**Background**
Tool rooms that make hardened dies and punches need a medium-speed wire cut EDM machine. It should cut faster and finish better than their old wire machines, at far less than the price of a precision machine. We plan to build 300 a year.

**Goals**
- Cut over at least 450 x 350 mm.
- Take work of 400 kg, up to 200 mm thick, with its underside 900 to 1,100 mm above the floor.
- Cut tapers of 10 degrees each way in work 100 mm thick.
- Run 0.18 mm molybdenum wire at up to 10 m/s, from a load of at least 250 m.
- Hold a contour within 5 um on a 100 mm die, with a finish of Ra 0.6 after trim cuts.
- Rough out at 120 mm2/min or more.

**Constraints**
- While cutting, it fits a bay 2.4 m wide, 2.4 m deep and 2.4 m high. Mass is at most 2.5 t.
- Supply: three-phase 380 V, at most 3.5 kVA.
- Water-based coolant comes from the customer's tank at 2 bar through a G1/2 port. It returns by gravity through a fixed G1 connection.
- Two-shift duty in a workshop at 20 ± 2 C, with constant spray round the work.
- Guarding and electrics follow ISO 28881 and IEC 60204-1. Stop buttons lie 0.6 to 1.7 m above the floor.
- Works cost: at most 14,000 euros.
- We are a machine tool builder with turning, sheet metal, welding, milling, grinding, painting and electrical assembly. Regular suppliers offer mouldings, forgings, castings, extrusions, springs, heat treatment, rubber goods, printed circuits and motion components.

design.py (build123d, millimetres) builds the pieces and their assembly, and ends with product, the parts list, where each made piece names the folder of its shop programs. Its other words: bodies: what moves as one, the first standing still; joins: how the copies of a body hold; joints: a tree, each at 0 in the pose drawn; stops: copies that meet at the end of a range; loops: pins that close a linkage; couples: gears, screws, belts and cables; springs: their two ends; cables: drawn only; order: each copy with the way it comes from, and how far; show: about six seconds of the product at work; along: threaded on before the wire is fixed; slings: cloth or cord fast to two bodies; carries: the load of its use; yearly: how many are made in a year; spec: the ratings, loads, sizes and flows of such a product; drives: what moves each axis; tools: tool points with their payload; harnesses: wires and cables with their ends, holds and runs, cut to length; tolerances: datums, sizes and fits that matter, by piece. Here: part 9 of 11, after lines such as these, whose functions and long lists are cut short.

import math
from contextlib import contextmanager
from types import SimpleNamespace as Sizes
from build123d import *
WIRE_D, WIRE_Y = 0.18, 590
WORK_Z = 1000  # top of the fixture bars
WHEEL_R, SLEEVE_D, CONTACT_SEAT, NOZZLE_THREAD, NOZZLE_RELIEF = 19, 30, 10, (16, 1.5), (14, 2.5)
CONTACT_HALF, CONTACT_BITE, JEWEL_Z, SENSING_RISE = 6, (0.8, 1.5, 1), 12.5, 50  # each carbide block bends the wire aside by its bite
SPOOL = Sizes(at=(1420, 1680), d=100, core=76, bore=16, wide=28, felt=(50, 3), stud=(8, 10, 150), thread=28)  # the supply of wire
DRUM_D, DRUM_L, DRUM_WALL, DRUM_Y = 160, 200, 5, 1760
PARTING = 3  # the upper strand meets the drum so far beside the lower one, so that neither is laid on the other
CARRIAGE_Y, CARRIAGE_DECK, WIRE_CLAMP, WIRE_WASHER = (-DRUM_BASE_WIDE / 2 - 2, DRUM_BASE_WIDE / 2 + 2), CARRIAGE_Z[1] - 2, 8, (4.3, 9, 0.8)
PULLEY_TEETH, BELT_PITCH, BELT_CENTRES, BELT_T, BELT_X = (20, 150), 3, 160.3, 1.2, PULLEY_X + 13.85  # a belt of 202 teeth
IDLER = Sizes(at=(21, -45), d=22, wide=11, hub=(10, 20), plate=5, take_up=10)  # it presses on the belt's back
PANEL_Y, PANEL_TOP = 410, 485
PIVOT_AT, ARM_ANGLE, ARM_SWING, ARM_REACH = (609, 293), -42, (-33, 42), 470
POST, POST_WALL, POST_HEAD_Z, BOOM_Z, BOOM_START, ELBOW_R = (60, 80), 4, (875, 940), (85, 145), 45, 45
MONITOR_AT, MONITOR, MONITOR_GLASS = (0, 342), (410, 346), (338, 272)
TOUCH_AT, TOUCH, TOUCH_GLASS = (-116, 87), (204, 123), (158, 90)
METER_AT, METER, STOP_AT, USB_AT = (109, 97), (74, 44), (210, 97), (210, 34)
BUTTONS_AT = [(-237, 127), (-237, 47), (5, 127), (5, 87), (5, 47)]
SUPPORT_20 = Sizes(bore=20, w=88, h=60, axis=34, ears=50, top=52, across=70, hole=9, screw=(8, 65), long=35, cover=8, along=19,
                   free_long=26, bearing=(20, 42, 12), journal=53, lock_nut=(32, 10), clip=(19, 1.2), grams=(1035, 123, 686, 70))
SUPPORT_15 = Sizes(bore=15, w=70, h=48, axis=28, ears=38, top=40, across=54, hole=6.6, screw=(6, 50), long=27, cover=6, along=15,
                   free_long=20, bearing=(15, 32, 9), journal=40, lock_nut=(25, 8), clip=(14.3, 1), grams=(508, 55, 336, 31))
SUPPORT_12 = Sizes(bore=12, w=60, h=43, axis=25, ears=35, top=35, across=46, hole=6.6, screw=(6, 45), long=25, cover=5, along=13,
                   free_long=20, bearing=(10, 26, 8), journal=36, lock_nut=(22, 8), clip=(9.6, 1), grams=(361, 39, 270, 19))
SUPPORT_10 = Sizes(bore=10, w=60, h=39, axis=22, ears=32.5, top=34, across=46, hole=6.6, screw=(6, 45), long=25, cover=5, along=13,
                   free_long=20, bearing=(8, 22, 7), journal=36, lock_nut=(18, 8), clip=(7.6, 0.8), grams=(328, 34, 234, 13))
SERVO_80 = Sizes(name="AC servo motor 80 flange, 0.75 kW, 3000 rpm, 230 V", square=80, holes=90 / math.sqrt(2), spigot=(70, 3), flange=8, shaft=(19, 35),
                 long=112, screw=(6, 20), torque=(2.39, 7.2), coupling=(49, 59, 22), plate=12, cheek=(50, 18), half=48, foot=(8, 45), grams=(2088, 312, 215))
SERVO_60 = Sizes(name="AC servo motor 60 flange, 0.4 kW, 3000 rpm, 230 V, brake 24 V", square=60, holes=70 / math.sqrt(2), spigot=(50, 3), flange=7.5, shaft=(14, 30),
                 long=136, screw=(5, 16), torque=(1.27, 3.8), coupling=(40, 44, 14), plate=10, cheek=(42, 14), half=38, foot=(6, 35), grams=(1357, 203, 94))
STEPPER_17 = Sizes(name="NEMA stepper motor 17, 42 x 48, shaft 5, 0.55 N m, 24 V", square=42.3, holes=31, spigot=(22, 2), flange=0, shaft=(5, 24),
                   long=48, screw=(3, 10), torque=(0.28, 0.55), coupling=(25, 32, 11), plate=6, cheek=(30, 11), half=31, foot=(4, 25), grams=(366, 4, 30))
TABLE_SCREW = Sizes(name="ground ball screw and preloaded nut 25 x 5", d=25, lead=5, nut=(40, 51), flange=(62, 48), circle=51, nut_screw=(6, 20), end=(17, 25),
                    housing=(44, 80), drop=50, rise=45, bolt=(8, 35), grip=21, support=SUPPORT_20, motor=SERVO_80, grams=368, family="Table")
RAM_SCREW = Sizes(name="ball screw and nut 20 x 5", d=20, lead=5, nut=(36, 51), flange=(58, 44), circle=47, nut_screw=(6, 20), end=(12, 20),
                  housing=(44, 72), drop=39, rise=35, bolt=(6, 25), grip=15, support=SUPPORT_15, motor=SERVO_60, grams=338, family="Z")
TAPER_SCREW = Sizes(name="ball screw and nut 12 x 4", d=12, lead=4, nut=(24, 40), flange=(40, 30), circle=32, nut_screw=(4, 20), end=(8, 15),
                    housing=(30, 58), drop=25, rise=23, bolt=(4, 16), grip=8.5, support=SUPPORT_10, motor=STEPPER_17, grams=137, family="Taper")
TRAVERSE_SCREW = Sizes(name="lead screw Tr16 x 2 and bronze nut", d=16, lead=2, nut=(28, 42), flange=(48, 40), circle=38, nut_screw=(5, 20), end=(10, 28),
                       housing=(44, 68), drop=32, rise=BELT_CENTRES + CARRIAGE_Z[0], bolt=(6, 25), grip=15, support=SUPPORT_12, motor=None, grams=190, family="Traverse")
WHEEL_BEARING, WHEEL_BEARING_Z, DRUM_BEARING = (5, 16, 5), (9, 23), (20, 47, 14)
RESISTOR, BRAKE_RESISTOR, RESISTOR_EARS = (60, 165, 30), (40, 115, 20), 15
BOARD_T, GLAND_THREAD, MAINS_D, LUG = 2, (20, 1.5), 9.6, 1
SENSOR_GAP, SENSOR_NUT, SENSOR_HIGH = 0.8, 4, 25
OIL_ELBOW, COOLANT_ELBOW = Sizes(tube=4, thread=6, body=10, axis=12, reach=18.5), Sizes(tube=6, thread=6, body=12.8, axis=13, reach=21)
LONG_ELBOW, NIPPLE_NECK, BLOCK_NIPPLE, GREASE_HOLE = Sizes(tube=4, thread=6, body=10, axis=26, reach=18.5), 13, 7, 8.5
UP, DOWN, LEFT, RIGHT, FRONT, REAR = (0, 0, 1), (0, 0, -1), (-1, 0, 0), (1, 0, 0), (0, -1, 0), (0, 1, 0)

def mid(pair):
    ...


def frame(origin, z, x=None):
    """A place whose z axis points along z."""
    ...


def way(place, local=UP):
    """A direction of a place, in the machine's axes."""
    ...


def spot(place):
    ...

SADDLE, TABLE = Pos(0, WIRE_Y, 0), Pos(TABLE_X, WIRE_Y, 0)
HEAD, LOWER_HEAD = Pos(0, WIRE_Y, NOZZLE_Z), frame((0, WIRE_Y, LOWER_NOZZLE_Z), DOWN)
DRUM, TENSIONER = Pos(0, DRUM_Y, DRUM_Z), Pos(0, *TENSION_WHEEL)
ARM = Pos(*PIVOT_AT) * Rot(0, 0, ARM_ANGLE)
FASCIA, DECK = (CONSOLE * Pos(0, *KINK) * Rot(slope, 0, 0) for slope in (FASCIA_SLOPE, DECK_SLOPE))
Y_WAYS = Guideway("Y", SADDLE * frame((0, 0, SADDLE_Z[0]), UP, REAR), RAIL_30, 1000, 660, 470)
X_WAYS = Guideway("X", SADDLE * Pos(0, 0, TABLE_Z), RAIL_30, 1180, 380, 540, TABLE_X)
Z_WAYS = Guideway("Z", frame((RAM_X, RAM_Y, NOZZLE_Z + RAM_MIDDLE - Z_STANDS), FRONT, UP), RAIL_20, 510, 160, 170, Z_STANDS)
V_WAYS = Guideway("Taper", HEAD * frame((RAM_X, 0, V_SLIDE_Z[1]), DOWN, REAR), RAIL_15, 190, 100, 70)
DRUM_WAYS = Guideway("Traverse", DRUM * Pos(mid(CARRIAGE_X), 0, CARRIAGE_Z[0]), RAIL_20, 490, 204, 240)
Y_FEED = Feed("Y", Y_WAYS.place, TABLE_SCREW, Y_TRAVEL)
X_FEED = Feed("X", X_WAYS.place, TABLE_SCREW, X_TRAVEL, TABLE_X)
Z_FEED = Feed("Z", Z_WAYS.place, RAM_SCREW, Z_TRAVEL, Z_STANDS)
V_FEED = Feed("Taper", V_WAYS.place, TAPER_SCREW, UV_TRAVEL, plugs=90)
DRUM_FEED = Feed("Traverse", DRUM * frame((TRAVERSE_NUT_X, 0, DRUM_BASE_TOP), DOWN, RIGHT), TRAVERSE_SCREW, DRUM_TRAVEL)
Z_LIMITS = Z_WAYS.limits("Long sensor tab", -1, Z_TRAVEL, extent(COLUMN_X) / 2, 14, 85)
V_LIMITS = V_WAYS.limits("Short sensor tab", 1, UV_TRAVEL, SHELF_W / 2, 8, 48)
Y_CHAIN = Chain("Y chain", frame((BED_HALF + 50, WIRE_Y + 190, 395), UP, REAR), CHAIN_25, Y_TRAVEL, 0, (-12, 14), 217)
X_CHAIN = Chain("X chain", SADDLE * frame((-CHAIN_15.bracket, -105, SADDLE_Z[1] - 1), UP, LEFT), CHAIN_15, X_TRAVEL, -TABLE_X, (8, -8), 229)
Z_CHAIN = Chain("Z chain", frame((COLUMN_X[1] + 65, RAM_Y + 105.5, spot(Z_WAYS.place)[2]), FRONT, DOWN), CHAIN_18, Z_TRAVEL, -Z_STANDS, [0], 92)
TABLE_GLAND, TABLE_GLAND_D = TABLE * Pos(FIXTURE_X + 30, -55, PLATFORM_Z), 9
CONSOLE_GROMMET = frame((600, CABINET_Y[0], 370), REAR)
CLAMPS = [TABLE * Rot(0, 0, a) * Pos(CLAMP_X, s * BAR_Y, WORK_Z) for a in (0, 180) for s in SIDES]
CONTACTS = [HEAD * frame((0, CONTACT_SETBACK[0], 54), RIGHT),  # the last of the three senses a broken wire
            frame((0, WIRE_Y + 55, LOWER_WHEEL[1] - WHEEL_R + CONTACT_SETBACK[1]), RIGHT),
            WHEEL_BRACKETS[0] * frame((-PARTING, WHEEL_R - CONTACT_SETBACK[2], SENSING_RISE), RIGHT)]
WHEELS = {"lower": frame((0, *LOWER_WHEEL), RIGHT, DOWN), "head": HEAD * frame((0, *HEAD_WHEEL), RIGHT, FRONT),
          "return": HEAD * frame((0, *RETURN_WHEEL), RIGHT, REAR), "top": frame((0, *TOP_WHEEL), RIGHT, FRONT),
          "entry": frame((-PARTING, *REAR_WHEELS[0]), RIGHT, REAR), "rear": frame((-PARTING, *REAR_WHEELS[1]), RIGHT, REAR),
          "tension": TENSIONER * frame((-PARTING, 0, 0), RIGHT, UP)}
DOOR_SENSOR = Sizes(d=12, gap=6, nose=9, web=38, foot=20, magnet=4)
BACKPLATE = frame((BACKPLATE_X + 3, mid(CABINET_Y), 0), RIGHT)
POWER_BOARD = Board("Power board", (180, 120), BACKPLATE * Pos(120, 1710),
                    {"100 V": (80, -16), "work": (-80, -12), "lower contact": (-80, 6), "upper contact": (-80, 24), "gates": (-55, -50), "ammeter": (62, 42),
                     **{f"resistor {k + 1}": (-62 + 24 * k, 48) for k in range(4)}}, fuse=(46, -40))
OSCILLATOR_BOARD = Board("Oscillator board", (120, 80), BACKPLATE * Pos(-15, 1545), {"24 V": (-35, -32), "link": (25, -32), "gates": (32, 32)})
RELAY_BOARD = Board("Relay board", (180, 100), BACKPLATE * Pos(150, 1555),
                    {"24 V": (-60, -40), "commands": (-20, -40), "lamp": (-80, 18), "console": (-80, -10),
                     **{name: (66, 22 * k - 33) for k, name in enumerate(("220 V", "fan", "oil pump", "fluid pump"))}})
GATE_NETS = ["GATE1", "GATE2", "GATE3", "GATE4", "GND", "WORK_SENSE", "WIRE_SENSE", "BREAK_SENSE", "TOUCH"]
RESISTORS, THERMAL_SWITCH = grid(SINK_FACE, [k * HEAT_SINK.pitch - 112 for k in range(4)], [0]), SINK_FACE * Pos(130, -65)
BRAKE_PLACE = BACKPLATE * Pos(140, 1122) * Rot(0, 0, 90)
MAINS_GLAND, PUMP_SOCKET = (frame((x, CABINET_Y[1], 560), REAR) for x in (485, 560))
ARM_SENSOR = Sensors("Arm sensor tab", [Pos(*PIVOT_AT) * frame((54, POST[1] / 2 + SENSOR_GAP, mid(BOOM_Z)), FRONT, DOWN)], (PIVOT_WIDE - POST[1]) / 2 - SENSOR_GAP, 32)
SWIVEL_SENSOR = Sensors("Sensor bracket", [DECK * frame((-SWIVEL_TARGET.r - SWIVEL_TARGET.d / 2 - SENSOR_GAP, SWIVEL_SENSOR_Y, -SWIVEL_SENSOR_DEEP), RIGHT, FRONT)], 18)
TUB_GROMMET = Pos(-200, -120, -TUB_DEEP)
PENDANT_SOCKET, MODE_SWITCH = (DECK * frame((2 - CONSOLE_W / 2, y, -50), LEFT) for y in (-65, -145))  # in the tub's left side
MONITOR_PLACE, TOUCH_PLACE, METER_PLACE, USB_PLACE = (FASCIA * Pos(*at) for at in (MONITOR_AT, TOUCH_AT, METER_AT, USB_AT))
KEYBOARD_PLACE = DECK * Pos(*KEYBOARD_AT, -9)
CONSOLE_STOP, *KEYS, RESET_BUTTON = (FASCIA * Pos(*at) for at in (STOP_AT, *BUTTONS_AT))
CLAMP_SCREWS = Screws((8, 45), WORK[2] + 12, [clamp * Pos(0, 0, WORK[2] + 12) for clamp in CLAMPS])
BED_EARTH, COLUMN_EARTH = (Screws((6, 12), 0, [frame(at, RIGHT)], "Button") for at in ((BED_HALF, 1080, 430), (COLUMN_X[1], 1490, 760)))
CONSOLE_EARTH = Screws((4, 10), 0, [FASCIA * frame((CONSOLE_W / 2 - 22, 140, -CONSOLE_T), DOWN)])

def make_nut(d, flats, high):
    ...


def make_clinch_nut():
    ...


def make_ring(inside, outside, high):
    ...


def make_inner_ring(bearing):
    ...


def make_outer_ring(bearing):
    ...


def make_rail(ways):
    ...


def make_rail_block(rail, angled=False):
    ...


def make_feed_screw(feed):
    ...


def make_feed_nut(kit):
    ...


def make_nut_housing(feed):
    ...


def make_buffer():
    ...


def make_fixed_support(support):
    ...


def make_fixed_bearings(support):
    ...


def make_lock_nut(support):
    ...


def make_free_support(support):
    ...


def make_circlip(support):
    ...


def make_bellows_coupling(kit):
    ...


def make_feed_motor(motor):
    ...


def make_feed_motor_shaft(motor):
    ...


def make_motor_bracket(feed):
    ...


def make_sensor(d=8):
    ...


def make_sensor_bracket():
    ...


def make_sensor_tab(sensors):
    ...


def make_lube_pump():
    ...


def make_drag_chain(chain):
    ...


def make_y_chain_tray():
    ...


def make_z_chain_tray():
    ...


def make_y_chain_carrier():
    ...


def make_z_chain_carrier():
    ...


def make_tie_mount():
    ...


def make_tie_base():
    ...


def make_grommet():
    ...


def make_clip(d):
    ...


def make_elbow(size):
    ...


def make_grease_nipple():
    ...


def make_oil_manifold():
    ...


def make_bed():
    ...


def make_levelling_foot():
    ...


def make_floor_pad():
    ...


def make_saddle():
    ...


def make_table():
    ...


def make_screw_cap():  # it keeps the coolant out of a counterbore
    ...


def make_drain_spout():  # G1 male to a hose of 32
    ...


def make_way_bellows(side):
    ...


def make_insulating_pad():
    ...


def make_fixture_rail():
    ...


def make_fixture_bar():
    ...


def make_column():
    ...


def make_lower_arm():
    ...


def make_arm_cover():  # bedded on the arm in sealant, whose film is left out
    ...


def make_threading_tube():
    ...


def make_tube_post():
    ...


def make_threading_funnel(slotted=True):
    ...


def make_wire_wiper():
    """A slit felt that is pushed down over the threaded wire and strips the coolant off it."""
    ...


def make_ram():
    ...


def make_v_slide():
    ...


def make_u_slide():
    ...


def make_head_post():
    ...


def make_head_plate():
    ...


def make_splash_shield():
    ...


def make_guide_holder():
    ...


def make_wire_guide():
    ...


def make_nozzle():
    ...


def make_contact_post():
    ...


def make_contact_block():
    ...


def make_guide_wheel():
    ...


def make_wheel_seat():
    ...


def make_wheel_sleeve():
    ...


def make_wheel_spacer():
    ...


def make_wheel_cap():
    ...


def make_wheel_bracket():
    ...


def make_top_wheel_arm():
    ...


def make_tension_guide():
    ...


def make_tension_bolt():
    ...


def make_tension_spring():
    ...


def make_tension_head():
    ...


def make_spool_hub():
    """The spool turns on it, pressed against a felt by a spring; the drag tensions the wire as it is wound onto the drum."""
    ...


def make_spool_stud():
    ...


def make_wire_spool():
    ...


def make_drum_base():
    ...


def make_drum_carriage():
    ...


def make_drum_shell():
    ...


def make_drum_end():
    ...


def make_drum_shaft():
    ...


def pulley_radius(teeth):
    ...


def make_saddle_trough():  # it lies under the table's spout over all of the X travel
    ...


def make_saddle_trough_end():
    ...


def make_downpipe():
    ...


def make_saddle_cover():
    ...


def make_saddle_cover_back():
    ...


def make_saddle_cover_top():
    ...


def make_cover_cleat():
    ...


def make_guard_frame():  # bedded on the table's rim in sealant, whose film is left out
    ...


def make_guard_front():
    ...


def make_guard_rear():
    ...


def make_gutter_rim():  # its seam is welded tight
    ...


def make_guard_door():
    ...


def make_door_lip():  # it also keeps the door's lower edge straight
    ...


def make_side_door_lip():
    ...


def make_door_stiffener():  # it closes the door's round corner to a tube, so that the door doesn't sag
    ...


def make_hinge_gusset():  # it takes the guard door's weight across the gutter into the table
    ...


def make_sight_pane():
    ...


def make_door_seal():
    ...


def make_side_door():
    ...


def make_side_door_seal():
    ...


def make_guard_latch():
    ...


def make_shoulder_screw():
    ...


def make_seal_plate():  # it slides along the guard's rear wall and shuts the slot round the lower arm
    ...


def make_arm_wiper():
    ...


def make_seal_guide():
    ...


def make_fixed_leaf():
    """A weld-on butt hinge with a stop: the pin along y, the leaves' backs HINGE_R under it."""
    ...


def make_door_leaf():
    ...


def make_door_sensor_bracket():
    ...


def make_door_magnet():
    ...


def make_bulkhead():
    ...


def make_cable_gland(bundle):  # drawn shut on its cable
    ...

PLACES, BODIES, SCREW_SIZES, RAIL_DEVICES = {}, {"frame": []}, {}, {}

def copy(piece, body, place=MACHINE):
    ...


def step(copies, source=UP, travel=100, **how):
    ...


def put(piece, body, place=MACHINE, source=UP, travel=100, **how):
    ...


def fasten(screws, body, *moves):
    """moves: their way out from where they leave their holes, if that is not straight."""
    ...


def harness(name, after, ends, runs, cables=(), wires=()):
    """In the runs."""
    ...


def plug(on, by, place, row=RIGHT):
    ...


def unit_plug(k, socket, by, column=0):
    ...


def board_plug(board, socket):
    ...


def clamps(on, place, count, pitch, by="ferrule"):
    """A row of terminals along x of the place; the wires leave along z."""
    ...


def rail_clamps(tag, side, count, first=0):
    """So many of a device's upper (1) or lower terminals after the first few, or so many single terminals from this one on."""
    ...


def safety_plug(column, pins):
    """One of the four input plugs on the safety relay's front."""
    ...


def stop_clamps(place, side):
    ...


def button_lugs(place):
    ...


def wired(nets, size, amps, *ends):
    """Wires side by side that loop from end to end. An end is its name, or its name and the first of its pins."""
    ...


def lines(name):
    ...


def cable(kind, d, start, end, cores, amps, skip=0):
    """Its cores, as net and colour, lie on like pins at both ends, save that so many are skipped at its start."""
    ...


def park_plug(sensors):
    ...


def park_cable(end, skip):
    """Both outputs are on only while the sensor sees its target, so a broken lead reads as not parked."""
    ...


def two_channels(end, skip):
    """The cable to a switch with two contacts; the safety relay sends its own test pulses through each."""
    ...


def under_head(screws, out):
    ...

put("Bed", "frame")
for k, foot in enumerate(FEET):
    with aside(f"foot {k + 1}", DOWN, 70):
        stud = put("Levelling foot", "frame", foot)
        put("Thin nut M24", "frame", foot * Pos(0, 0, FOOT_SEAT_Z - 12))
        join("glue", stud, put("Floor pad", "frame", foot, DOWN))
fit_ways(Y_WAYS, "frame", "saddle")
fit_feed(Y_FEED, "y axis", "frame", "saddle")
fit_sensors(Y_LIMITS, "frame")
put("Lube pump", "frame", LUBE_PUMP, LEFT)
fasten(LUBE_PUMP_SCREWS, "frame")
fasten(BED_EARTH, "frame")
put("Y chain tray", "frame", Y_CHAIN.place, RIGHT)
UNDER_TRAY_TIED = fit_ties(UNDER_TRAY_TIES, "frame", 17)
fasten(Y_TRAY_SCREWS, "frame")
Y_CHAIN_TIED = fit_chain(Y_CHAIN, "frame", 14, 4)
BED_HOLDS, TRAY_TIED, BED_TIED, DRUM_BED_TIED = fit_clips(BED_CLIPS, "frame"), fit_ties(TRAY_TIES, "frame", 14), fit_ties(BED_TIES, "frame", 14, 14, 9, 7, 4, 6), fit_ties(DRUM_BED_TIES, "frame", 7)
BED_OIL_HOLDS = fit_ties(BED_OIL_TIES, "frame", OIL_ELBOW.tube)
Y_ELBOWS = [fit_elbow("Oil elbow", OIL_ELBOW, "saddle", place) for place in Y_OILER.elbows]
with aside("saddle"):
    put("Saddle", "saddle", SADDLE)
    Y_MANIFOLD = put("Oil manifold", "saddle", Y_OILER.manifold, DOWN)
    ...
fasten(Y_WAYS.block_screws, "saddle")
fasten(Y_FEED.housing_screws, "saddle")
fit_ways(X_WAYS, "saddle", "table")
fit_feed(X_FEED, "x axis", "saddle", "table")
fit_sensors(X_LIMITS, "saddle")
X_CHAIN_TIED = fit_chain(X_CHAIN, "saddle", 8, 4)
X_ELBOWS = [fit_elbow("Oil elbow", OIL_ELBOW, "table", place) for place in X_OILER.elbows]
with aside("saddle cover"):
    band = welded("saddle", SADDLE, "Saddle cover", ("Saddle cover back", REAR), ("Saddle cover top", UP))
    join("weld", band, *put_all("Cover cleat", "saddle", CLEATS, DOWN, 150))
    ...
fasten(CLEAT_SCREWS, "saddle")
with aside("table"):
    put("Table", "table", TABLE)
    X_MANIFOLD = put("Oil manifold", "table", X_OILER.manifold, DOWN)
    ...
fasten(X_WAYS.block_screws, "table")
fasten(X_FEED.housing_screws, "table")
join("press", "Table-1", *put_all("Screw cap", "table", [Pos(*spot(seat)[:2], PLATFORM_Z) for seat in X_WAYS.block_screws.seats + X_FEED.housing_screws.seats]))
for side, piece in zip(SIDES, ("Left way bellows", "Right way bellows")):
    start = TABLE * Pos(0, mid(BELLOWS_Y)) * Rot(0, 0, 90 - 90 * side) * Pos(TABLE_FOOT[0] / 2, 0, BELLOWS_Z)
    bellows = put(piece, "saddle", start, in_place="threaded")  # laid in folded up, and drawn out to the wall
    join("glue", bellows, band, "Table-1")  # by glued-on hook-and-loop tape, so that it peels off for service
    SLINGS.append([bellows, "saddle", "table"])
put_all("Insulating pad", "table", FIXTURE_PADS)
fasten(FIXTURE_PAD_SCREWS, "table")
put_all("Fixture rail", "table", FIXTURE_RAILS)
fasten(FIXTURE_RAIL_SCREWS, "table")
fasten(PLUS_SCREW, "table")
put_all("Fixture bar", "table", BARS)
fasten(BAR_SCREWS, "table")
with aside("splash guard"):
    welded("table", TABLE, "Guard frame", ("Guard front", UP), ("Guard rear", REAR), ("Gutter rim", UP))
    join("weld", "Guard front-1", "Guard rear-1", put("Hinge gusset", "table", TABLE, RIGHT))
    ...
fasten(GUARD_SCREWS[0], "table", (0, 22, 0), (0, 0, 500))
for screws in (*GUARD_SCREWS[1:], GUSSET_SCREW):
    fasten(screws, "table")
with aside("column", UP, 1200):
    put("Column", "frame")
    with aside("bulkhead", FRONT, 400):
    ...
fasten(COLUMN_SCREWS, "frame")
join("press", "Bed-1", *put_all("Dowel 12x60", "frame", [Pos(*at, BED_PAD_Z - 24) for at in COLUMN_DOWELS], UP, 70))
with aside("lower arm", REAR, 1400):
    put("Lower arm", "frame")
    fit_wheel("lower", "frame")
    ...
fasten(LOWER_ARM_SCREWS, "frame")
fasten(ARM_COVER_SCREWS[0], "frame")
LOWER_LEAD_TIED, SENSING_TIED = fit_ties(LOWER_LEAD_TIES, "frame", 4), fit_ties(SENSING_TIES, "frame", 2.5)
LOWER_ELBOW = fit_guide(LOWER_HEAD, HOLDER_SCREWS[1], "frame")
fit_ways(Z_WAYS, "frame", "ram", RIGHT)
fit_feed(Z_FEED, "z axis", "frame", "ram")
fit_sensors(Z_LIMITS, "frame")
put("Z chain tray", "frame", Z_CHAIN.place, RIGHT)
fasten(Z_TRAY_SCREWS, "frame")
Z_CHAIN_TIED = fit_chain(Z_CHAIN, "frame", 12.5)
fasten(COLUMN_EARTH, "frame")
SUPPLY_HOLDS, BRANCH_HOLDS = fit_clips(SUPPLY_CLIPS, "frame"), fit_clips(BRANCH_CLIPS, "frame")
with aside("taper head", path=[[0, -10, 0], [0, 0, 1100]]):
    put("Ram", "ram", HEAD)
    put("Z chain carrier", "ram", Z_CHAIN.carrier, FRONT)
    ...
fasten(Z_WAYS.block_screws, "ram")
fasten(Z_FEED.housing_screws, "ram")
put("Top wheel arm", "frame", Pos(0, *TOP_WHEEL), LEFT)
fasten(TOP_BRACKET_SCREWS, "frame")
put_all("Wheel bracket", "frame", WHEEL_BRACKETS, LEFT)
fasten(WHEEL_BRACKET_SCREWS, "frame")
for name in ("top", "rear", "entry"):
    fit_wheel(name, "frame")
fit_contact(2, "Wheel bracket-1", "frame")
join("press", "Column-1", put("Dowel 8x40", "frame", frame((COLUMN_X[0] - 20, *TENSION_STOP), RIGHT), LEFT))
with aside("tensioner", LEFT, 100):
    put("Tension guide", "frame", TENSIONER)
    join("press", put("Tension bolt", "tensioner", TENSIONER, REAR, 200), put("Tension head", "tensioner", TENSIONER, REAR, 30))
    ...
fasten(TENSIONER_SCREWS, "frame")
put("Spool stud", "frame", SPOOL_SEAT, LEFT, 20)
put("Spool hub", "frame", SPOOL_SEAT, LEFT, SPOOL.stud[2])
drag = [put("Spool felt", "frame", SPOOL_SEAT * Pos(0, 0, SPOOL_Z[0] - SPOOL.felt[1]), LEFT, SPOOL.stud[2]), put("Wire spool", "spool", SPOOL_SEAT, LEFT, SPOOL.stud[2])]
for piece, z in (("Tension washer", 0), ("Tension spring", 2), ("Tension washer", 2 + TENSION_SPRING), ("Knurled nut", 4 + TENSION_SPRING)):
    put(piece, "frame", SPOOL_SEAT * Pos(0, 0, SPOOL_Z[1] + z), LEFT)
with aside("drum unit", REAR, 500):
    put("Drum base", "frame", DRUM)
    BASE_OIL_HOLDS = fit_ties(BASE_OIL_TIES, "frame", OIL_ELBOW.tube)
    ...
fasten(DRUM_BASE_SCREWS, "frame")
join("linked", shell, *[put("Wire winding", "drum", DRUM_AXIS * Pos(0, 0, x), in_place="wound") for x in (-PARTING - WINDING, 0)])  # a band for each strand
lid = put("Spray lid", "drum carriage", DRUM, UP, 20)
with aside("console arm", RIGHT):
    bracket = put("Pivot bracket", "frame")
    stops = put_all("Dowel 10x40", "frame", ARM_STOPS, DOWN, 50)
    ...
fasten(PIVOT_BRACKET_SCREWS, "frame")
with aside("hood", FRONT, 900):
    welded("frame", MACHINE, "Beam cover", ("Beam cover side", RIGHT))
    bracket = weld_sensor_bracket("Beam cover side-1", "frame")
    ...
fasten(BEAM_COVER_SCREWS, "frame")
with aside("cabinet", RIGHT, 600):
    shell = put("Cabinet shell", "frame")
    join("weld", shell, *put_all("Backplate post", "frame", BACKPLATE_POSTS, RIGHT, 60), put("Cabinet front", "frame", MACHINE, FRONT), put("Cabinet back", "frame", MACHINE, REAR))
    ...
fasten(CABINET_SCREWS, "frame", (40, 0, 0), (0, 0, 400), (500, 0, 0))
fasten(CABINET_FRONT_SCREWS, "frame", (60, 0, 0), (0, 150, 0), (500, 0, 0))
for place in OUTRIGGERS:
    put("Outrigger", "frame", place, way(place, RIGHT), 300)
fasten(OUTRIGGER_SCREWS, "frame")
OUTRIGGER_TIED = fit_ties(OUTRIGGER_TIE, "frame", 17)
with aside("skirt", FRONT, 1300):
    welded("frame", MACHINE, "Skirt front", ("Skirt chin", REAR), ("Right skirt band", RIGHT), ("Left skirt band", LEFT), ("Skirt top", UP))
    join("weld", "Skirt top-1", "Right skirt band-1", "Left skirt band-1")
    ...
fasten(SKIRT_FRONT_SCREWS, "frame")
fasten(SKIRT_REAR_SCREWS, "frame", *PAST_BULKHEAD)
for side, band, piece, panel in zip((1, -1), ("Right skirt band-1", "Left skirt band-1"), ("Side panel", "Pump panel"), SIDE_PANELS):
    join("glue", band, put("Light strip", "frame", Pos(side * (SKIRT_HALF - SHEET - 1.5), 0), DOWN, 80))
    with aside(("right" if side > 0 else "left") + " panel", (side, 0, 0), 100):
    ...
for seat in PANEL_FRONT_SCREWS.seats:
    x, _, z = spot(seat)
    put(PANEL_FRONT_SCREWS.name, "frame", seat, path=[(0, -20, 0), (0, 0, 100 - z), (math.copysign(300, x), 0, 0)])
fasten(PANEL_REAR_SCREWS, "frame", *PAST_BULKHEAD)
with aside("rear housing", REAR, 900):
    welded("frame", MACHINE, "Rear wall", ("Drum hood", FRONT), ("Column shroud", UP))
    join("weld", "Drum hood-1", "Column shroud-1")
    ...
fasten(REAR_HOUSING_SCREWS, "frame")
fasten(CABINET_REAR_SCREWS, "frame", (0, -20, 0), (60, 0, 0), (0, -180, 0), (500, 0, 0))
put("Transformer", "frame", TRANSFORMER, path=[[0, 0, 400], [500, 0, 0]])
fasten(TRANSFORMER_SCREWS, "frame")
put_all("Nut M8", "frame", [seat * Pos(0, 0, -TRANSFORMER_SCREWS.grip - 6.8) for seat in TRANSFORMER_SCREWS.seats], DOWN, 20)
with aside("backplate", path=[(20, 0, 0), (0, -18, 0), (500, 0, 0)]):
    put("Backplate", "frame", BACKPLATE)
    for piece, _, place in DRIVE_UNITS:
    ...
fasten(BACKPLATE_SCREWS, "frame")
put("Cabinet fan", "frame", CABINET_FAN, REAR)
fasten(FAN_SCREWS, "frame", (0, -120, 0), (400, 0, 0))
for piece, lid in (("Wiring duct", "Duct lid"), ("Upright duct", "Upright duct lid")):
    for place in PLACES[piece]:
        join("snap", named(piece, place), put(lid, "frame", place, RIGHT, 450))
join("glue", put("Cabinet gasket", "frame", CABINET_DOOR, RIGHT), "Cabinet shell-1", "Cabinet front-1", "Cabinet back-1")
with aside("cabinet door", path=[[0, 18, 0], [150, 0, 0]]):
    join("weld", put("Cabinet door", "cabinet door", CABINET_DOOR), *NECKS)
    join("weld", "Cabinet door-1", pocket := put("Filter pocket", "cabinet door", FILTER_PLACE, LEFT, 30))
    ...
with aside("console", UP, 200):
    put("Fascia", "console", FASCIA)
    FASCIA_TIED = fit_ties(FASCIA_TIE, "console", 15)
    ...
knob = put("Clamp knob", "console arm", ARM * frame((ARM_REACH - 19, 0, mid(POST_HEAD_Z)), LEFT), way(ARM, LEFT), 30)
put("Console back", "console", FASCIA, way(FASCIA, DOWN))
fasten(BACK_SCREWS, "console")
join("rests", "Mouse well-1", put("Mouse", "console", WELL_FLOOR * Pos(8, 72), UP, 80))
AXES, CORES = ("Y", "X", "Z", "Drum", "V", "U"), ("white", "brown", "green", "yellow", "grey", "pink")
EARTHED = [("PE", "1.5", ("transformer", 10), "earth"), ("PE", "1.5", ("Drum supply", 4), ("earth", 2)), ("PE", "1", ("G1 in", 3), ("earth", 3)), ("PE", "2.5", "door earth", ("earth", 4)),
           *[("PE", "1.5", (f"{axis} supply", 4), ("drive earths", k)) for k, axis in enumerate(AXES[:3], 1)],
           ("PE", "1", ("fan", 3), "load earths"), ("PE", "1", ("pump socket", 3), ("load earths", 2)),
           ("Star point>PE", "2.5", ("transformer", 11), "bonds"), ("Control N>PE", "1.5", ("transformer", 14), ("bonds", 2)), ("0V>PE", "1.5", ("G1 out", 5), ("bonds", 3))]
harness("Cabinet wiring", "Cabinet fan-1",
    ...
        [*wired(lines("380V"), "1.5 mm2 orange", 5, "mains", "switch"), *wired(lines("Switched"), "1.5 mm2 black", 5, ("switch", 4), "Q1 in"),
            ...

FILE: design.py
         *wired(lines("Q2"), "1.5 mm2 black", 6, "Q2 out", "K1 in"), *wired(lines("Drives"), "1.5 mm2 black", 6, "K1 out", *[f"{axis} supply" for axis in AXES[3::-1]]),
         *wired(lines("75V"), "1.5 mm2 black", 7, ("transformer", 7), "Q3 in"), *wired(lines("Q3"), "1.5 mm2 black", 7, "Q3 out", "K2 in"),
         *wired(lines("Pulses"), "1.5 mm2 black", 7, "K2 out", "bridge in"), *wired(["RECTIFIED", "RETURN"], "1.5 mm2 black", 8, "bridge 100 V", "reservoir"),
         *wired(["L", "N"], "1 mm2 red", 3, "Q4 out", "G1 in", "relay mains"), *wired(["L", "N"], "0.75 mm2 red silicone", 0.2, "fan relay", "fan"),
         *wired(["FLUID_L", "N"], "0.75 mm2 red", 1.5, "pump relay", "pump socket"), *wired(["OIL_L", "N"], "0.75 mm2 red", 0.2, "oil relay", "oil"),
         *[wire for net, size, *ends in EARTHED for wire in wired([net], size + " mm2", 0, *ends)],
         *wired(["+24V", "0V"], "1 mm2 blue", 5, "G1 out", "computer supply", "oscillator supply", "relay supply"),
         *wired(["+24V"], "1 mm2 blue", 4, ("G1 out", 3), "K3 in"), *wired(["0V"], "1 mm2 blue", 4, ("G1 out", 4), ("V supply", 2), ("U supply", 2), ("K3 in", 2), ("K2 out", 4), ("K1 out", 4)),
         *wired(["SAFE1"], "1 mm2 blue", 3, ("K3 in", 3), ("K1 in", 4), "V supply", "U supply"), *wired(["SAFE2"], "0.75 mm2 blue", 0.5, ("K3 in", 4), ("relay supply", 4)),
         *wired(["SAFE2"], "0.75 mm2 blue silicone", 0.3, ("relay supply", 4), "thermal switch"), *wired(["K2 coil"], "0.75 mm2 blue silicone", 0.3, ("thermal switch", 2), ("K2 in", 4)),
         *wired(["Z brake"], "0.5 mm2 blue", 0.4, "K3 set-up", ("Z enable", 6)), *wired(["SLOW"], "0.5 mm2 blue", 0.04, ("K3 set-up", 2), ("computer supply", 7), *[(f"{axis} enable", 5) for axis in AXES[2::-1]]),
         *wired(["S11", "S12", "S21", "S22"], "0.5 mm2 blue", 0.05, "K3 out", "stop"), *wired(["S33", "S34"], "0.5 mm2 blue", 0.01, "K3 reset", ("stop", 5)),
         *[wire for tag, end, pin in (("K1", "K3 reset", 3), ("K2", "K3 feedback", 1)) for k, (word, side) in enumerate((("test", "out"), ("feedback", "in")))
           for wire in wired([f"{tag} {word}"], "0.5 mm2 blue", 0.01, (end, pin + k), (f"{tag} {side}", 5))],
         *wired(["RUN"], "0.5 mm2 blue", 0.05, "K3 axes", ("U supply", 3), ("V supply", 3), *[f"{axis} enable" for axis in AXES[2::-1]]),
         *wired(["STO1", "STO2", "0V"], "0.5 mm2 blue", 0.4, ("K3 axes", 2), *[(f"{axis} enable", 2) for axis in AXES[2::-1]]),
         *wired(["Drum RUN", "Drum STO1", "Drum STO2", "0V", "Wind left", "Wind right"], "0.5 mm2 blue", 0.05, "K3 drum", "Drum enable"),
         *wired(["FLUID_ON", "OIL_ON", "LAMP_ON", "SHUT"], "0.5 mm2 blue", 0.02, ("computer supply", 3), "relay commands"),
         *wired(["SHUT"], "0.5 mm2 blue", 0.01, ("relay supply", 3), ("oscillator supply", 3))])
harness("Mains cable", "Cabinet fan-1", {"supply": {"by": "open", "at": spot(MAINS_GLAND * Pos(0, 0, 90)), "out": FRONT}, "terminals": rail_clamps("X1", -1, 4)},
        [["supply", 80, {"by": "Cable gland-1", "at": spot(MAINS_GLAND * Pos(0, 0, 10)), "along": FRONT}, 290, "terminals"]],
        [cable("2.5 cable", MAINS_D, "supply", "terminals", list(zip([*lines("380V"), "PE"], ("brown", "black", "grey", "green-yellow"))), 5)])
harness("Cabinet earth", "Cabinet fan-1", {"terminal": rail_clamps("PE2", -1, 1), "stud": SHELL_EARTH}, [["terminal", 145, "stud"]], wires=wired(["PE"], "4 mm2", 0, "terminal", "stud"))
for name, screws, stud in zip(("Bed", "Column"), (BED_EARTH, COLUMN_EARTH), BONDS):
    harness(name + " bond", "@cabinet", {"from": stud, "to": under_head(screws, DOWN)}, [["from", 210, "to"]], wires=wired(["PE"], "4 mm2", 0, "from", "to"))
harness("Gate lead", "Cabinet fan-1", {"from": board_plug(OSCILLATOR_BOARD, "gates"), "to": board_plug(POWER_BOARD, "gates")}, [{"via": ["from", 125, "to"], "cover": "twisted"}],
        wires=wired(GATE_NETS, "0.25 mm2 white", 0.1, "from", "to"))
for k, resistor in enumerate(RESISTORS, 1):
    harness(f"Resistor {k} leads", "Cabinet fan-1",
            {"from": clamps(f"Stage resistor-{k}", resistor * frame((0, 18 - RESISTOR[1] / 2, 18), FRONT), 2, 12, "lead"), "to": board_plug(POWER_BOARD, f"resistor {k}")},
            [["from", 255, "to"]], wires=wired(["WIRE", f"DRAIN{k}"], "1.5 mm2 white silicone", 4, "from", "to"))
harness("Brake resistor leads", "Cabinet fan-1",
        {"from": clamps("Brake resistor-1", BRAKE_PLACE * frame((0, BRAKE_RESISTOR[1] / 2 - 18, 12), REAR), 2, 10, "lead"), "to": unit_plug(3, 0, "pluggable 5.08 2")},
        [{"via": ["from", 270, "to"], "cover": "twisted"}], wires=wired(["Drum DC+", "Drum brake"], "0.75 mm2 white silicone", 1.5, "from", "to"))

# The console's cables: down the cabinet's front wall, along the bed, in a loop to the boom, and up the post, where they twist
MONITOR_PORTS = {name: plug("Monitor-1", by, MONITOR_PLACE * frame((x, 12 - MONITOR[1] / 2, -38), FRONT))
                 for name, by, x in (("keyboard", "USB-A", -170), ("24 V", "pluggable 3.81 2", 22), ("picture", "HDMI", 50), ("hub", "USB-B", 76), ("socket", "USB-A", 175))}
OPEN_TUB, TUB_BREAKOUT = {"after": TUB_TIED[0]["tie"]}, {"at": spot(DECK * Pos(5, -95, -52)), "along": way(DECK, REAR)}  # the tub's cables are laid on the bench
TUB_HOLD = TUB_TIED[0] | OPEN_TUB
# The hand control box plugs in here: its enabling switch in two channels, and its hand wheel and keys by RS485
PENDANT_PINS = [clamps("Pendant socket-1", PENDANT_SOCKET * frame((0, y, -14), DOWN), 4, 3, "solder") | OPEN_TUB for y in (4, -4)]
harness("Console loom", knob,
        {"video": unit_plug(6, 0, "HDMI", 2), "usb": unit_plug(6, 0, "USB-A", 3), "serial": unit_plug(6, 1, "pluggable 3.81 4", 2), "supply": board_plug(RELAY_BOARD, "console"),
         "shunt": board_plug(POWER_BOARD, "ammeter"), "terminals": rail_clamps("X4", -1, 4), **{name: MONITOR_PORTS[name] for name in ("24 V", "picture", "hub")},
         "touch screen": plug("Touch screen-1", "pluggable 3.81 4", TOUCH_PLACE * frame((TOUCH[0] / 2 - 12, 20, -24), RIGHT, REAR)),
         "ammeter": clamps("Ammeter-1", METER_PLACE * frame((12 - METER[0] / 2, 0, -20), LEFT, REAR), 2, 8),
         "earth": rail_clamps("PE4", -1, 1), "console earth": under_head(CONSOLE_EARTH, way(FASCIA, LEFT)),
         "stop button": stop_clamps(CONSOLE_STOP, -1), "reset terminals": rail_clamps("X8", -1, 2), "reset": button_lugs(RESET_BUTTON),
         "safety": safety_plug(0, 16), "arm out": park_plug(ARM_SENSOR), "console out": park_plug(SWIVEL_SENSOR),
         "set-up": clamps("Mode switch-1", MODE_SWITCH * frame((0, 0, -40), DOWN), 4, 5) | OPEN_TUB, "enable": PENDANT_PINS[0]},
        [["supply", 230, CONSOLE_BREAKOUT := {"at": spot(BACKPLATE * Pos(-40, 1640, 190)), "along": FRONT}], ["shunt", 330, CONSOLE_BREAKOUT, 405, CONSOLE_WALL_TIED[0]],
         ["video", 215, CONSOLE_WALL_TIED[0]], ["usb", 240, CONSOLE_WALL_TIED[0]], ["serial", 270, CONSOLE_WALL_TIED[0]], ["terminals", 300, *STOP_LEAD_TIED, 385, CONSOLE_WALL_TIED[3]],
         {"via": [CONSOLE_WALL_TIED[0], 330, CONSOLE_WALL_TIED[1], 330, CONSOLE_WALL_TIED[2], 330, CONSOLE_WALL_TIED[3], 410, spot(CONSOLE_GROMMET), UNDER_TRAY_TIED[0], 275, UNDER_TRAY_TIED[1],
                  460, [505, PANEL_Y, 305], *OUTRIGGER_TIED, 310, spot(ARM * Pos(30, 20, 225)), spot(ARM * Pos(58, 0, BOOM_Z[1])), *BOOM_TIED,
                  1335, *[spot(ARM * Pos(ARM_REACH - x, 0, z)) for x, z in ((60, 110), (0, 180), (0, POST_HEAD_Z[0]), (0, 985))], TUB_BREAKOUT, 180, *FASCIA_TIED], "cover": "braid"},
         ["earth", 315, *STOP_LEAD_TIED], [*FASCIA_TIED, 245, "console earth"], ["reset terminals", 280, *STOP_LEAD_TIED], [*FASCIA_TIED, 90, "reset"],
         {"via": ["safety", 445, [640, 1300, 800], CONSOLE_WALL_TIED[3]], "cover": "ties"}, [UNDER_TRAY_TIED[1], 465, "arm out"],
         [TUB_BREAKOUT, 120, TUB_HOLD, 165, "enable"], [TUB_HOLD, 165, "set-up"], [TUB_HOLD, 255, *[spot(DECK * TUB_GROMMET * Pos(0, 0, z)) for z in (15, -10)], "console out"],
         [*FASCIA_TIED, 115, "picture"], [*FASCIA_TIED, 120, "hub"], [*FASCIA_TIED, 140, "24 V"], [*FASCIA_TIED, 110, "touch screen"], [*FASCIA_TIED, 66, "ammeter"], [*FASCIA_TIED, 175, spot(METER_PLACE * Pos(0, 0, -42)), "stop button"]],
        [{"kind": "HDMI cable", "d": 6, "from": "video", "to": "picture", "amps": 0.05}, {"kind": "USB cable", "d": 4.5, "from": "usb", "to": "hub", "amps": 0.1},
         cable("0.75 cable", 5.4, "supply", "24 V", [("CONSOLE_24V", "brown"), ("0V", "blue")], 0.9),
         cable("0.25 screened cable", 5.2, "serial", "touch screen", [("Touch 24V", "brown"), ("0V", "blue"), ("RS485 A", "white"), ("RS485 B", "black")], 0.25),
         cable("0.25 cable", 4, "shunt", "ammeter", [("GND", "brown"), ("RETURN", "blue")], 0.005),
         cable("0.5 cable", 5.7, "terminals", "stop button", list(zip(("S11", "S12", "S21", "S22"), CORES)), 0.05),
         cable("0.25 cable", 4, "reset terminals", "reset", [("S33", "brown"), ("S34", "blue")], 0.01),
         park_cable("arm out", 0), park_cable("console out", 4), two_channels("set-up", 8), two_channels("enable", 12)],
        wired(["PE"], "2.5 mm2 flex", 0, "earth", "console earth"))
for name, port, on, place, length, passes in (("Keyboard lead", "keyboard", "Keyboard-1", KEYBOARD_PLACE, 350, (-160, 60, -42)), ("USB lead", "socket", "USB socket-1", USB_PLACE * Pos(0, 0, -30), 145, (180, 97, -46))):
    harness(name, "Keyboard-1", {"from": plug(on, "lead", place * frame((0, 0, 0), DOWN)), "to": MONITOR_PORTS[port]}, [["from", length, spot(FASCIA * Pos(*passes)), "to"]],
            [{"kind": "USB cable", "d": 3.5, "from": "from", "to": "to", "amps": 0.5}])
harness("Button wires", "USB socket-1",
        {"keys": plug("Touch screen-1", "JST PH 8", TOUCH_PLACE * frame((0, 12 - TOUCH[1] / 2, -26), FRONT)), **{f"key {k}": button_lugs(key) for k, key in enumerate(KEYS, 1)}},
        [{"via": ["keys", length, spot(FASCIA * Pos(mid((x, TOUCH_AT[0])), mid((y, 0)), -42)), f"key {k}"], "cover": "twisted"}
         for k, ((x, y), length) in enumerate(zip(BUTTONS_AT, (185, 155, 185, 165)), 1)],
        wires=[wire for k in range(1, len(KEYS) + 1) for wire in wired([f"KEY{k}", "0V"], "AWG26 grey", 0.01, ("keys", 2 * k - 1), f"key {k}")])
harness("Pendant lead", knob, {"port": plug("Touch screen-1", "JST PH 4", TOUCH_PLACE * frame((-80, 12 - TOUCH[1] / 2, -26), FRONT)), "socket": PENDANT_PINS[1]}, [["port", 175, "socket"]],
        [cable("0.14 screened robot cable", 4.4, "port", "socket", [("Pendant 24V", "brown"), ("0V", "blue"), ("Pendant A", "white"), ("Pendant B", "black")], 0.1)])

# The work
PAST_HOOD = [(-330, 0, 0), (0, 0, 400)]
put("Workpiece", "table", TABLE * Pos(0, 0, WORK_Z), path=[(0, 0, 5), *PAST_HOOD])
step([copy("Strap clamp", "table", place) for place in CLAMPS], path=[(0, 0, 20), *PAST_HOOD])
fasten(CLAMP_SCREWS, "table", *PAST_HOOD)


# The wheels in the wire's order: what carries each, and which way round the wire wraps it
THREADING = [("tension", "tensioner", -1), ("entry", "frame", 1), ("rear", "frame", 1), ("top", "frame", 1), ("return", "u slide", -1), ("head", "u slide", 1), ("lower", "frame", 1)]

def wire_run(traverse):
    """The drum's traverse, and how far belt and wire then have turned each idle wheel."""
    drum = traverse * 360 / TRAVERSE_SCREW.lead * PULLEY_TEETH[1] / PULLEY_TEETH[0]
    return {"traverse": traverse, "idler": round(drum * 2 * pulley_radius(PULLEY_TEETH[0]) / IDLER.d),
            **{name + " wheel": round(-wrap * drum * DRUM_D / 2 / WHEEL_R) for name, _, wrap in THREADING}}


def wire_path():
    """The wire from the top of the drum over every wheel and back."""
    face = -CONTACT_HALF - WIRE_D / 2
    after = {"head": [("u slide", CONTACTS[0] * Pos(face, 0), DOWN), *[(body, head * Pos(0, 0, JEWEL_Z), DOWN) for body, head in (("u slide", HEAD), ("frame", LOWER_HEAD))]],
             "entry": [("frame", CONTACTS[2] * Pos(-face, 0), UP)], "lower": [("frame", CONTACTS[1] * Pos(0, face), REAR)]}
    upper, lower = (("frame", DRUM * Pos(x, 0), DRUM_D / 2 + 0.4) for x in (-PARTING, 0))
    turns = [upper, *[(body, WHEELS[name], wrap * WHEEL_R) for name, body, wrap in THREADING], lower]
    spans = [(b[1].position - a[1].position, a[2] - b[2]) for a, b in zip(turns, turns[1:])]
    headings = [math.atan2(span.Z, span.Y) + math.asin(less / span.length) for span, less in spans]
    points = []
    for (body, place, r), arrives, leaves in zip(turns, headings[:1] + headings, headings + headings[-1:]):
        wrap = (leaves - arrives) % math.copysign(2 * math.pi, r)
        for a in [arrives + wrap * k / 4 for k in range(5 if wrap else 1)]:
            points.append([body, spot(Pos(0, r * math.sin(a), -r * math.cos(a)) * place), [0, round(math.cos(a), 4), round(math.sin(a), 4)]])
        points += [[on, spot(at), along] for name, passed in after.items() if place is WHEELS[name] for on, at, along in passed]
    return points


def placed(piece, shape):
    return [place * shape for place in PLACES[piece]]


if __name__ == "__main__":
    assembly = Compound(children=[
        *placed("Bed", make_bed()),  # Bed
        *placed("Levelling foot", make_levelling_foot()),  # Levelling foot
        *placed("Thin nut M24", make_nut(24, 36, 12)),  # Thin nut M24
        *placed("Floor pad", make_floor_pad()),  # Floor pad
        *placed("Y rail", make_rail(Y_WAYS)),  # Y rail
        *placed("Y block", make_rail_block(Y_WAYS.rail)),  # Y block
        *placed("Y screw", make_feed_screw(Y_FEED)),  # Y screw
        *placed("Y nut", make_feed_nut(Y_FEED.kit)),  # Y nut
        *placed("Table nut housing", make_nut_housing(Y_FEED)),  # Table nut housing
        *placed("Buffer", make_buffer()),  # Buffer
        *placed("Table fixed support", make_fixed_support(SUPPORT_20)),  # Table fixed support
        *placed("Table thrust bearings", make_fixed_bearings(SUPPORT_20)),  # Table thrust bearings
        *placed("Table lock nut", make_lock_nut(SUPPORT_20)),  # Table lock nut
        *placed("Table free support", make_free_support(SUPPORT_20)),  # Table free support
        *placed("Table tail bearing", make_ring(*SUPPORT_20.bearing)),  # Table tail bearing
        *placed("Table circlip", make_circlip(SUPPORT_20)),  # Table circlip
        *placed("Table coupling", make_bellows_coupling(TABLE_SCREW)),  # Table coupling
        *placed("Table motor bracket", make_motor_bracket(Y_FEED)),  # Table motor bracket
        *placed("Table motor", make_feed_motor(SERVO_80)),  # Table motor
        *placed("Table motor shaft", make_feed_motor_shaft(SERVO_80)),  # Table motor shaft
        *placed("Sensor bracket", make_sensor_bracket()),  # Sensor bracket
        *placed("Sensor nut", make_nut(8, 13, SENSOR_NUT)),  # Sensor nut
        *placed("Limit sensor", make_sensor()),  # Limit sensor
        *placed("Lube pump", make_lube_pump()),  # Lube pump
        *placed("Y chain tray", make_y_chain_tray()),  # Y chain tray
        *placed("Tie base", make_tie_base()),  # Tie base
        *placed("Y chain", make_drag_chain(Y_CHAIN)),  # Y chain
        *placed("Tie mount", make_tie_mount()),  # Tie mount
        *placed("P-clip 10", make_clip(10)),  # P-clip 10
        *placed("Oil elbow", make_elbow(OIL_ELBOW)),  # Oil elbow
        *placed("Saddle", make_saddle()),  # Saddle
        *placed("Oil manifold", make_oil_manifold()),  # Oil manifold
        *placed("Y chain carrier", make_y_chain_carrier()),  # Y chain carrier
        *placed("X rail", make_rail(X_WAYS)),  # X rail
        *placed("X block", make_rail_block(X_WAYS.rail)),  # X block
        *placed("X screw", make_feed_screw(X_FEED)),  # X screw
        *placed("X nut", make_feed_nut(X_FEED.kit)),  # X nut
        *placed("X chain", make_drag_chain(X_CHAIN)),  # X chain
        *placed("Saddle cover", make_saddle_cover()),  # Saddle cover
        *placed("Saddle cover back", make_saddle_cover_back()),  # Saddle cover back
        *placed("Saddle cover top", make_saddle_cover_top()),  # Saddle cover top
        *placed("Cover cleat", make_cover_cleat()),  # Cover cleat
        *placed("Saddle trough", make_saddle_trough()),  # Saddle trough
        *placed("Saddle trough end", make_saddle_trough_end()),  # Saddle trough end
        *placed("Downpipe", make_downpipe()),  # Downpipe
        *placed("Table", make_table()),  # Table
        *placed("Table gland", make_cable_gland(TABLE_GLAND_D)),  # Table gland
        *placed("Screw cap", make_screw_cap()),  # Screw cap
        *placed("Left way bellows", make_way_bellows(-1)),  # Left way bellows
        *placed("Right way bellows", make_way_bellows(1)),  # Right way bellows
        *placed("Drain spout", make_drain_spout()),  # Drain spout
        *placed("Insulating pad", make_insulating_pad()),  # Insulating pad
        *placed("Fixture rail", make_fixture_rail()),  # Fixture rail
        *placed("Fixture bar", make_fixture_bar()),  # Fixture bar
        *placed("Guard frame", make_guard_frame()),  # Guard frame
        *placed("Guard front", make_guard_front()),  # Guard front
        *placed("Guard rear", make_guard_rear()),  # Guard rear
        *placed("Guard door", make_guard_door()),  # Guard door
        *placed("Gutter rim", make_gutter_rim()),  # Gutter rim
        *placed("Door lip", make_door_lip()),  # Door lip
        *placed("Side door lip", make_side_door_lip()),  # Side door lip
        *placed("Door stiffener", make_door_stiffener()),  # Door stiffener
        *placed("Hinge gusset", make_hinge_gusset()),  # Hinge gusset
        *placed("Hinge fixed leaf", make_fixed_leaf()),  # Hinge fixed leaf
        *placed("Hinge door leaf", make_door_leaf()),  # Hinge door leaf
        *placed("Side door", make_side_door()),  # Side door
        *placed("Sight pane", make_sight_pane()),  # Sight pane
        *placed("Door seal", make_door_seal()),  # Door seal
        *placed("Side door seal", make_side_door_seal()),  # Side door seal
        *placed("Guard latch", make_guard_latch()),  # Guard latch
        *placed("Wave washer", make_ring(8.4, 16, 0.5)),  # Wave washer
        *placed("Shoulder screw", make_shoulder_screw()),  # Shoulder screw
        *placed("Clinch nut M5", make_clinch_nut()),  # Clinch nut M5
        *placed("Washer M4", make_ring(*WIRE_WASHER)),  # Washer M4
        *placed("Nut M6", make_nut(6, 10, 5.2)),  # Nut M6
        *placed("Door sensor bracket", make_door_sensor_bracket()),  # Door sensor bracket
        *placed("Door sensor", make_sensor(DOOR_SENSOR.d)),  # Door sensor
        *placed("Door sensor nut", make_nut(DOOR_SENSOR.d, 17, SENSOR_NUT)),  # Door sensor nut
        *placed("Door magnet", make_door_magnet()),  # Door magnet
        *placed("Seal plate", make_seal_plate()),  # Seal plate
        *placed("Arm wiper", make_arm_wiper()),  # Arm wiper
        *placed("Seal guide", make_seal_guide()),  # Seal guide
        *placed("Column", make_column()),  # Column
        *placed("Bulkhead", make_bulkhead()),  # Bulkhead
        *placed("Grommet", make_grommet()),  # Grommet
        *placed("Lower arm", make_lower_arm()),  # Lower arm
        *placed("Arm cover", make_arm_cover()),  # Arm cover
        *placed("Tube post", make_tube_post()),  # Tube post
        *placed("Threading tube", make_threading_tube()),  # Threading tube
        *placed("Threading funnel", make_threading_funnel()),  # Threading funnel
        *placed("Wire wiper", make_wire_wiper()),  # Wire wiper
        *placed("Wheel seat", make_wheel_seat()),  # Wheel seat
        *placed("Wheel sleeve", make_wheel_sleeve()),  # Wheel sleeve
        *placed("Wheel spacer", make_wheel_spacer()),  # Wheel spacer
        *placed("Wheel bearing outer ring", make_outer_ring(WHEEL_BEARING)),  # Wheel bearing outer ring
        *placed("Wheel bearing inner ring", make_inner_ring(WHEEL_BEARING)),  # Wheel bearing inner ring
        *placed("Guide wheel", make_guide_wheel()),  # Guide wheel
        *placed("Lock nut M4", make_nut(4, 7, 5)),  # Lock nut M4
        *placed("Wheel cap", make_wheel_cap()),  # Wheel cap
        *placed("P-clip 6", make_clip(6)),  # P-clip 6
        *placed("Contact post", make_contact_post()),  # Contact post
        *placed("Contact block", make_contact_block()),  # Contact block
        *placed("Guide holder", make_guide_holder()),  # Guide holder
        *placed("Wire guide", make_wire_guide()),  # Wire guide
        *placed("Nozzle", make_nozzle()),  # Nozzle
        *placed("Coolant elbow", make_elbow(COOLANT_ELBOW)),  # Coolant elbow
        *placed("Z rail", make_rail(Z_WAYS)),  # Z rail
        *placed("Z block", make_rail_block(Z_WAYS.rail, angled=True)),  # Z block
        *placed("Z screw", make_feed_screw(Z_FEED)),  # Z screw
        *placed("Z nut", make_feed_nut(Z_FEED.kit)),  # Z nut
        *placed("Grease nipple", make_grease_nipple()),  # Grease nipple
        *placed("Z nut housing", make_nut_housing(Z_FEED)),  # Z nut housing
        *placed("Z fixed support", make_fixed_support(SUPPORT_15)),  # Z fixed support
        *placed("Z thrust bearings", make_fixed_bearings(SUPPORT_15)),  # Z thrust bearings
        *placed("Z lock nut", make_lock_nut(SUPPORT_15)),  # Z lock nut
        *placed("Z free support", make_free_support(SUPPORT_15)),  # Z free support
        *placed("Z tail bearing", make_ring(*SUPPORT_15.bearing)),  # Z tail bearing
        *placed("Z circlip", make_circlip(SUPPORT_15)),  # Z circlip
        *placed("Z coupling", make_bellows_coupling(RAM_SCREW)),  # Z coupling
        *placed("Z motor bracket", make_motor_bracket(Z_FEED)),  # Z motor bracket
        *placed("Z motor", make_feed_motor(SERVO_60)),  # Z motor
        *placed("Z motor shaft", make_feed_motor_shaft(SERVO_60)),  # Z motor shaft
        *placed("Long sensor tab", make_sensor_tab(Z_LIMITS)),  # Long sensor tab
        *placed("Z chain tray", make_z_chain_tray()),  # Z chain tray
        *placed("Z chain", make_drag_chain(Z_CHAIN)),  # Z chain
        *placed("Ram", make_ram()),  # Ram
        *placed("Z chain carrier", make_z_chain_carrier()),  # Z chain carrier
        *placed("Taper rail", make_rail(V_WAYS)),  # Taper rail
        *placed("Taper block", make_rail_block(V_WAYS.rail)),  # Taper block
        *placed("Taper screw", make_feed_screw(V_FEED)),  # Taper screw
        *placed("Taper nut", make_feed_nut(V_FEED.kit)),  # Taper nut
        *placed("Taper nut housing", make_nut_housing(V_FEED)),  # Taper nut housing
        *placed("Taper fixed support", make_fixed_support(SUPPORT_10)),  # Taper fixed support
        *placed("Taper thrust bearings", make_fixed_bearings(SUPPORT_10)),  # Taper thrust bearings
        *placed("Taper lock nut", make_lock_nut(SUPPORT_10)),  # Taper lock nut
        *placed("Taper free support", make_free_support(SUPPORT_10)),  # Taper free support
        *placed("Taper tail bearing", make_ring(*SUPPORT_10.bearing)),  # Taper tail bearing
        *placed("Taper circlip", make_circlip(SUPPORT_10)),  # Taper circlip
        *placed("Taper coupling", make_bellows_coupling(TAPER_SCREW)),  # Taper coupling
        *placed("Taper motor bracket", make_motor_bracket(V_FEED)),  # Taper motor bracket
        *placed("Taper motor", make_feed_motor(STEPPER_17)),  # Taper motor
        *placed("Taper motor shaft", make_feed_motor_shaft(STEPPER_17)),  # Taper motor shaft
        *placed("Short sensor tab", make_sensor_tab(V_LIMITS)),  # Short sensor tab
        *placed("V slide", make_v_slide()),  # V slide
        *placed("U slide", make_u_slide()),  # U slide
        *placed("Head post", make_head_post()),  # Head post
        *placed("Head plate", make_head_plate()),  # Head plate
        *placed("Splash shield", make_splash_shield()),  # Splash shield
        *placed("Top wheel arm", make_top_wheel_arm()),  # Top wheel arm
        *placed("Wheel bracket", make_wheel_bracket()),  # Wheel bracket
        *placed("Tension guide", make_tension_guide()),  # Tension guide
        *placed("Tension bolt", make_tension_bolt()),  # Tension bolt
        *placed("Tension head", make_tension_head()),  # Tension head
        *placed("Tension spring", make_tension_spring()),  # Tension spring
        *placed("Tension washer", make_ring(8.4, 24, 2)),  # Tension washer
        *placed("Nut M8", make_nut(8, 13, 6.8)),  # Nut M8
        *placed("Spool stud", make_spool_stud()),  # Spool stud
        *placed("Spool hub", make_spool_hub()),  # Spool hub
        *placed("Spool felt", make_ring(SPOOL.bore, *SPOOL.felt)),  # Spool felt
        *placed("Wire spool", make_wire_spool()),  # Wire spool
        *placed("Knurled nut", make_ring(8, 30, 8)),  # Knurled nut
        *placed("Drum base", make_drum_base()),  # Drum base
        *placed("Traverse rail", make_rail(DRUM_WAYS)),  # Traverse rail
        *placed("Traverse block", make_rail_block(DRUM_WAYS.rail)),  # Traverse block
        *placed("Drum carriage", make_drum_carriage()),  # Drum carriage
        *placed("Traverse screw", make_feed_screw(DRUM_FEED)),  # Traverse screw
        *placed("Traverse nut", make_feed_nut(DRUM_FEED.kit)),  # Traverse nut
        *placed("Long oil elbow", make_elbow(LONG_ELBOW)),  # Long oil elbow
        *placed("Traverse nut housing", make_nut_housing(DRUM_FEED)),  # Traverse nut housing
        *placed("Traverse fixed support", make_fixed_support(SUPPORT_12)),  # Traverse fixed support
        *placed("Traverse thrust bearings", make_fixed_bearings(SUPPORT_12)),  # Traverse thrust bearings
        *placed("Traverse lock nut", make_lock_nut(SUPPORT_12)),  # Traverse lock nut
        *placed("Traverse free support", make_free_support(SUPPORT_12)),  # Traverse free support
        *placed("Traverse tail bearing", make_ring(*SUPPORT_12.bearing)),  # Traverse tail bearing
        *placed("Traverse circlip", make_circlip(SUPPORT_12)),  # Traverse circlip
        *placed("Drum shaft", make_drum_shaft()),  # Drum shaft
        *placed("Drum shell", make_drum_shell()),  # Drum shell
        *placed("Drum end", make_drum_end()),  # Drum end
        *placed("Drum bearing inner ring", make_inner_ring(DRUM_BEARING)),  # Drum bearing inner ring
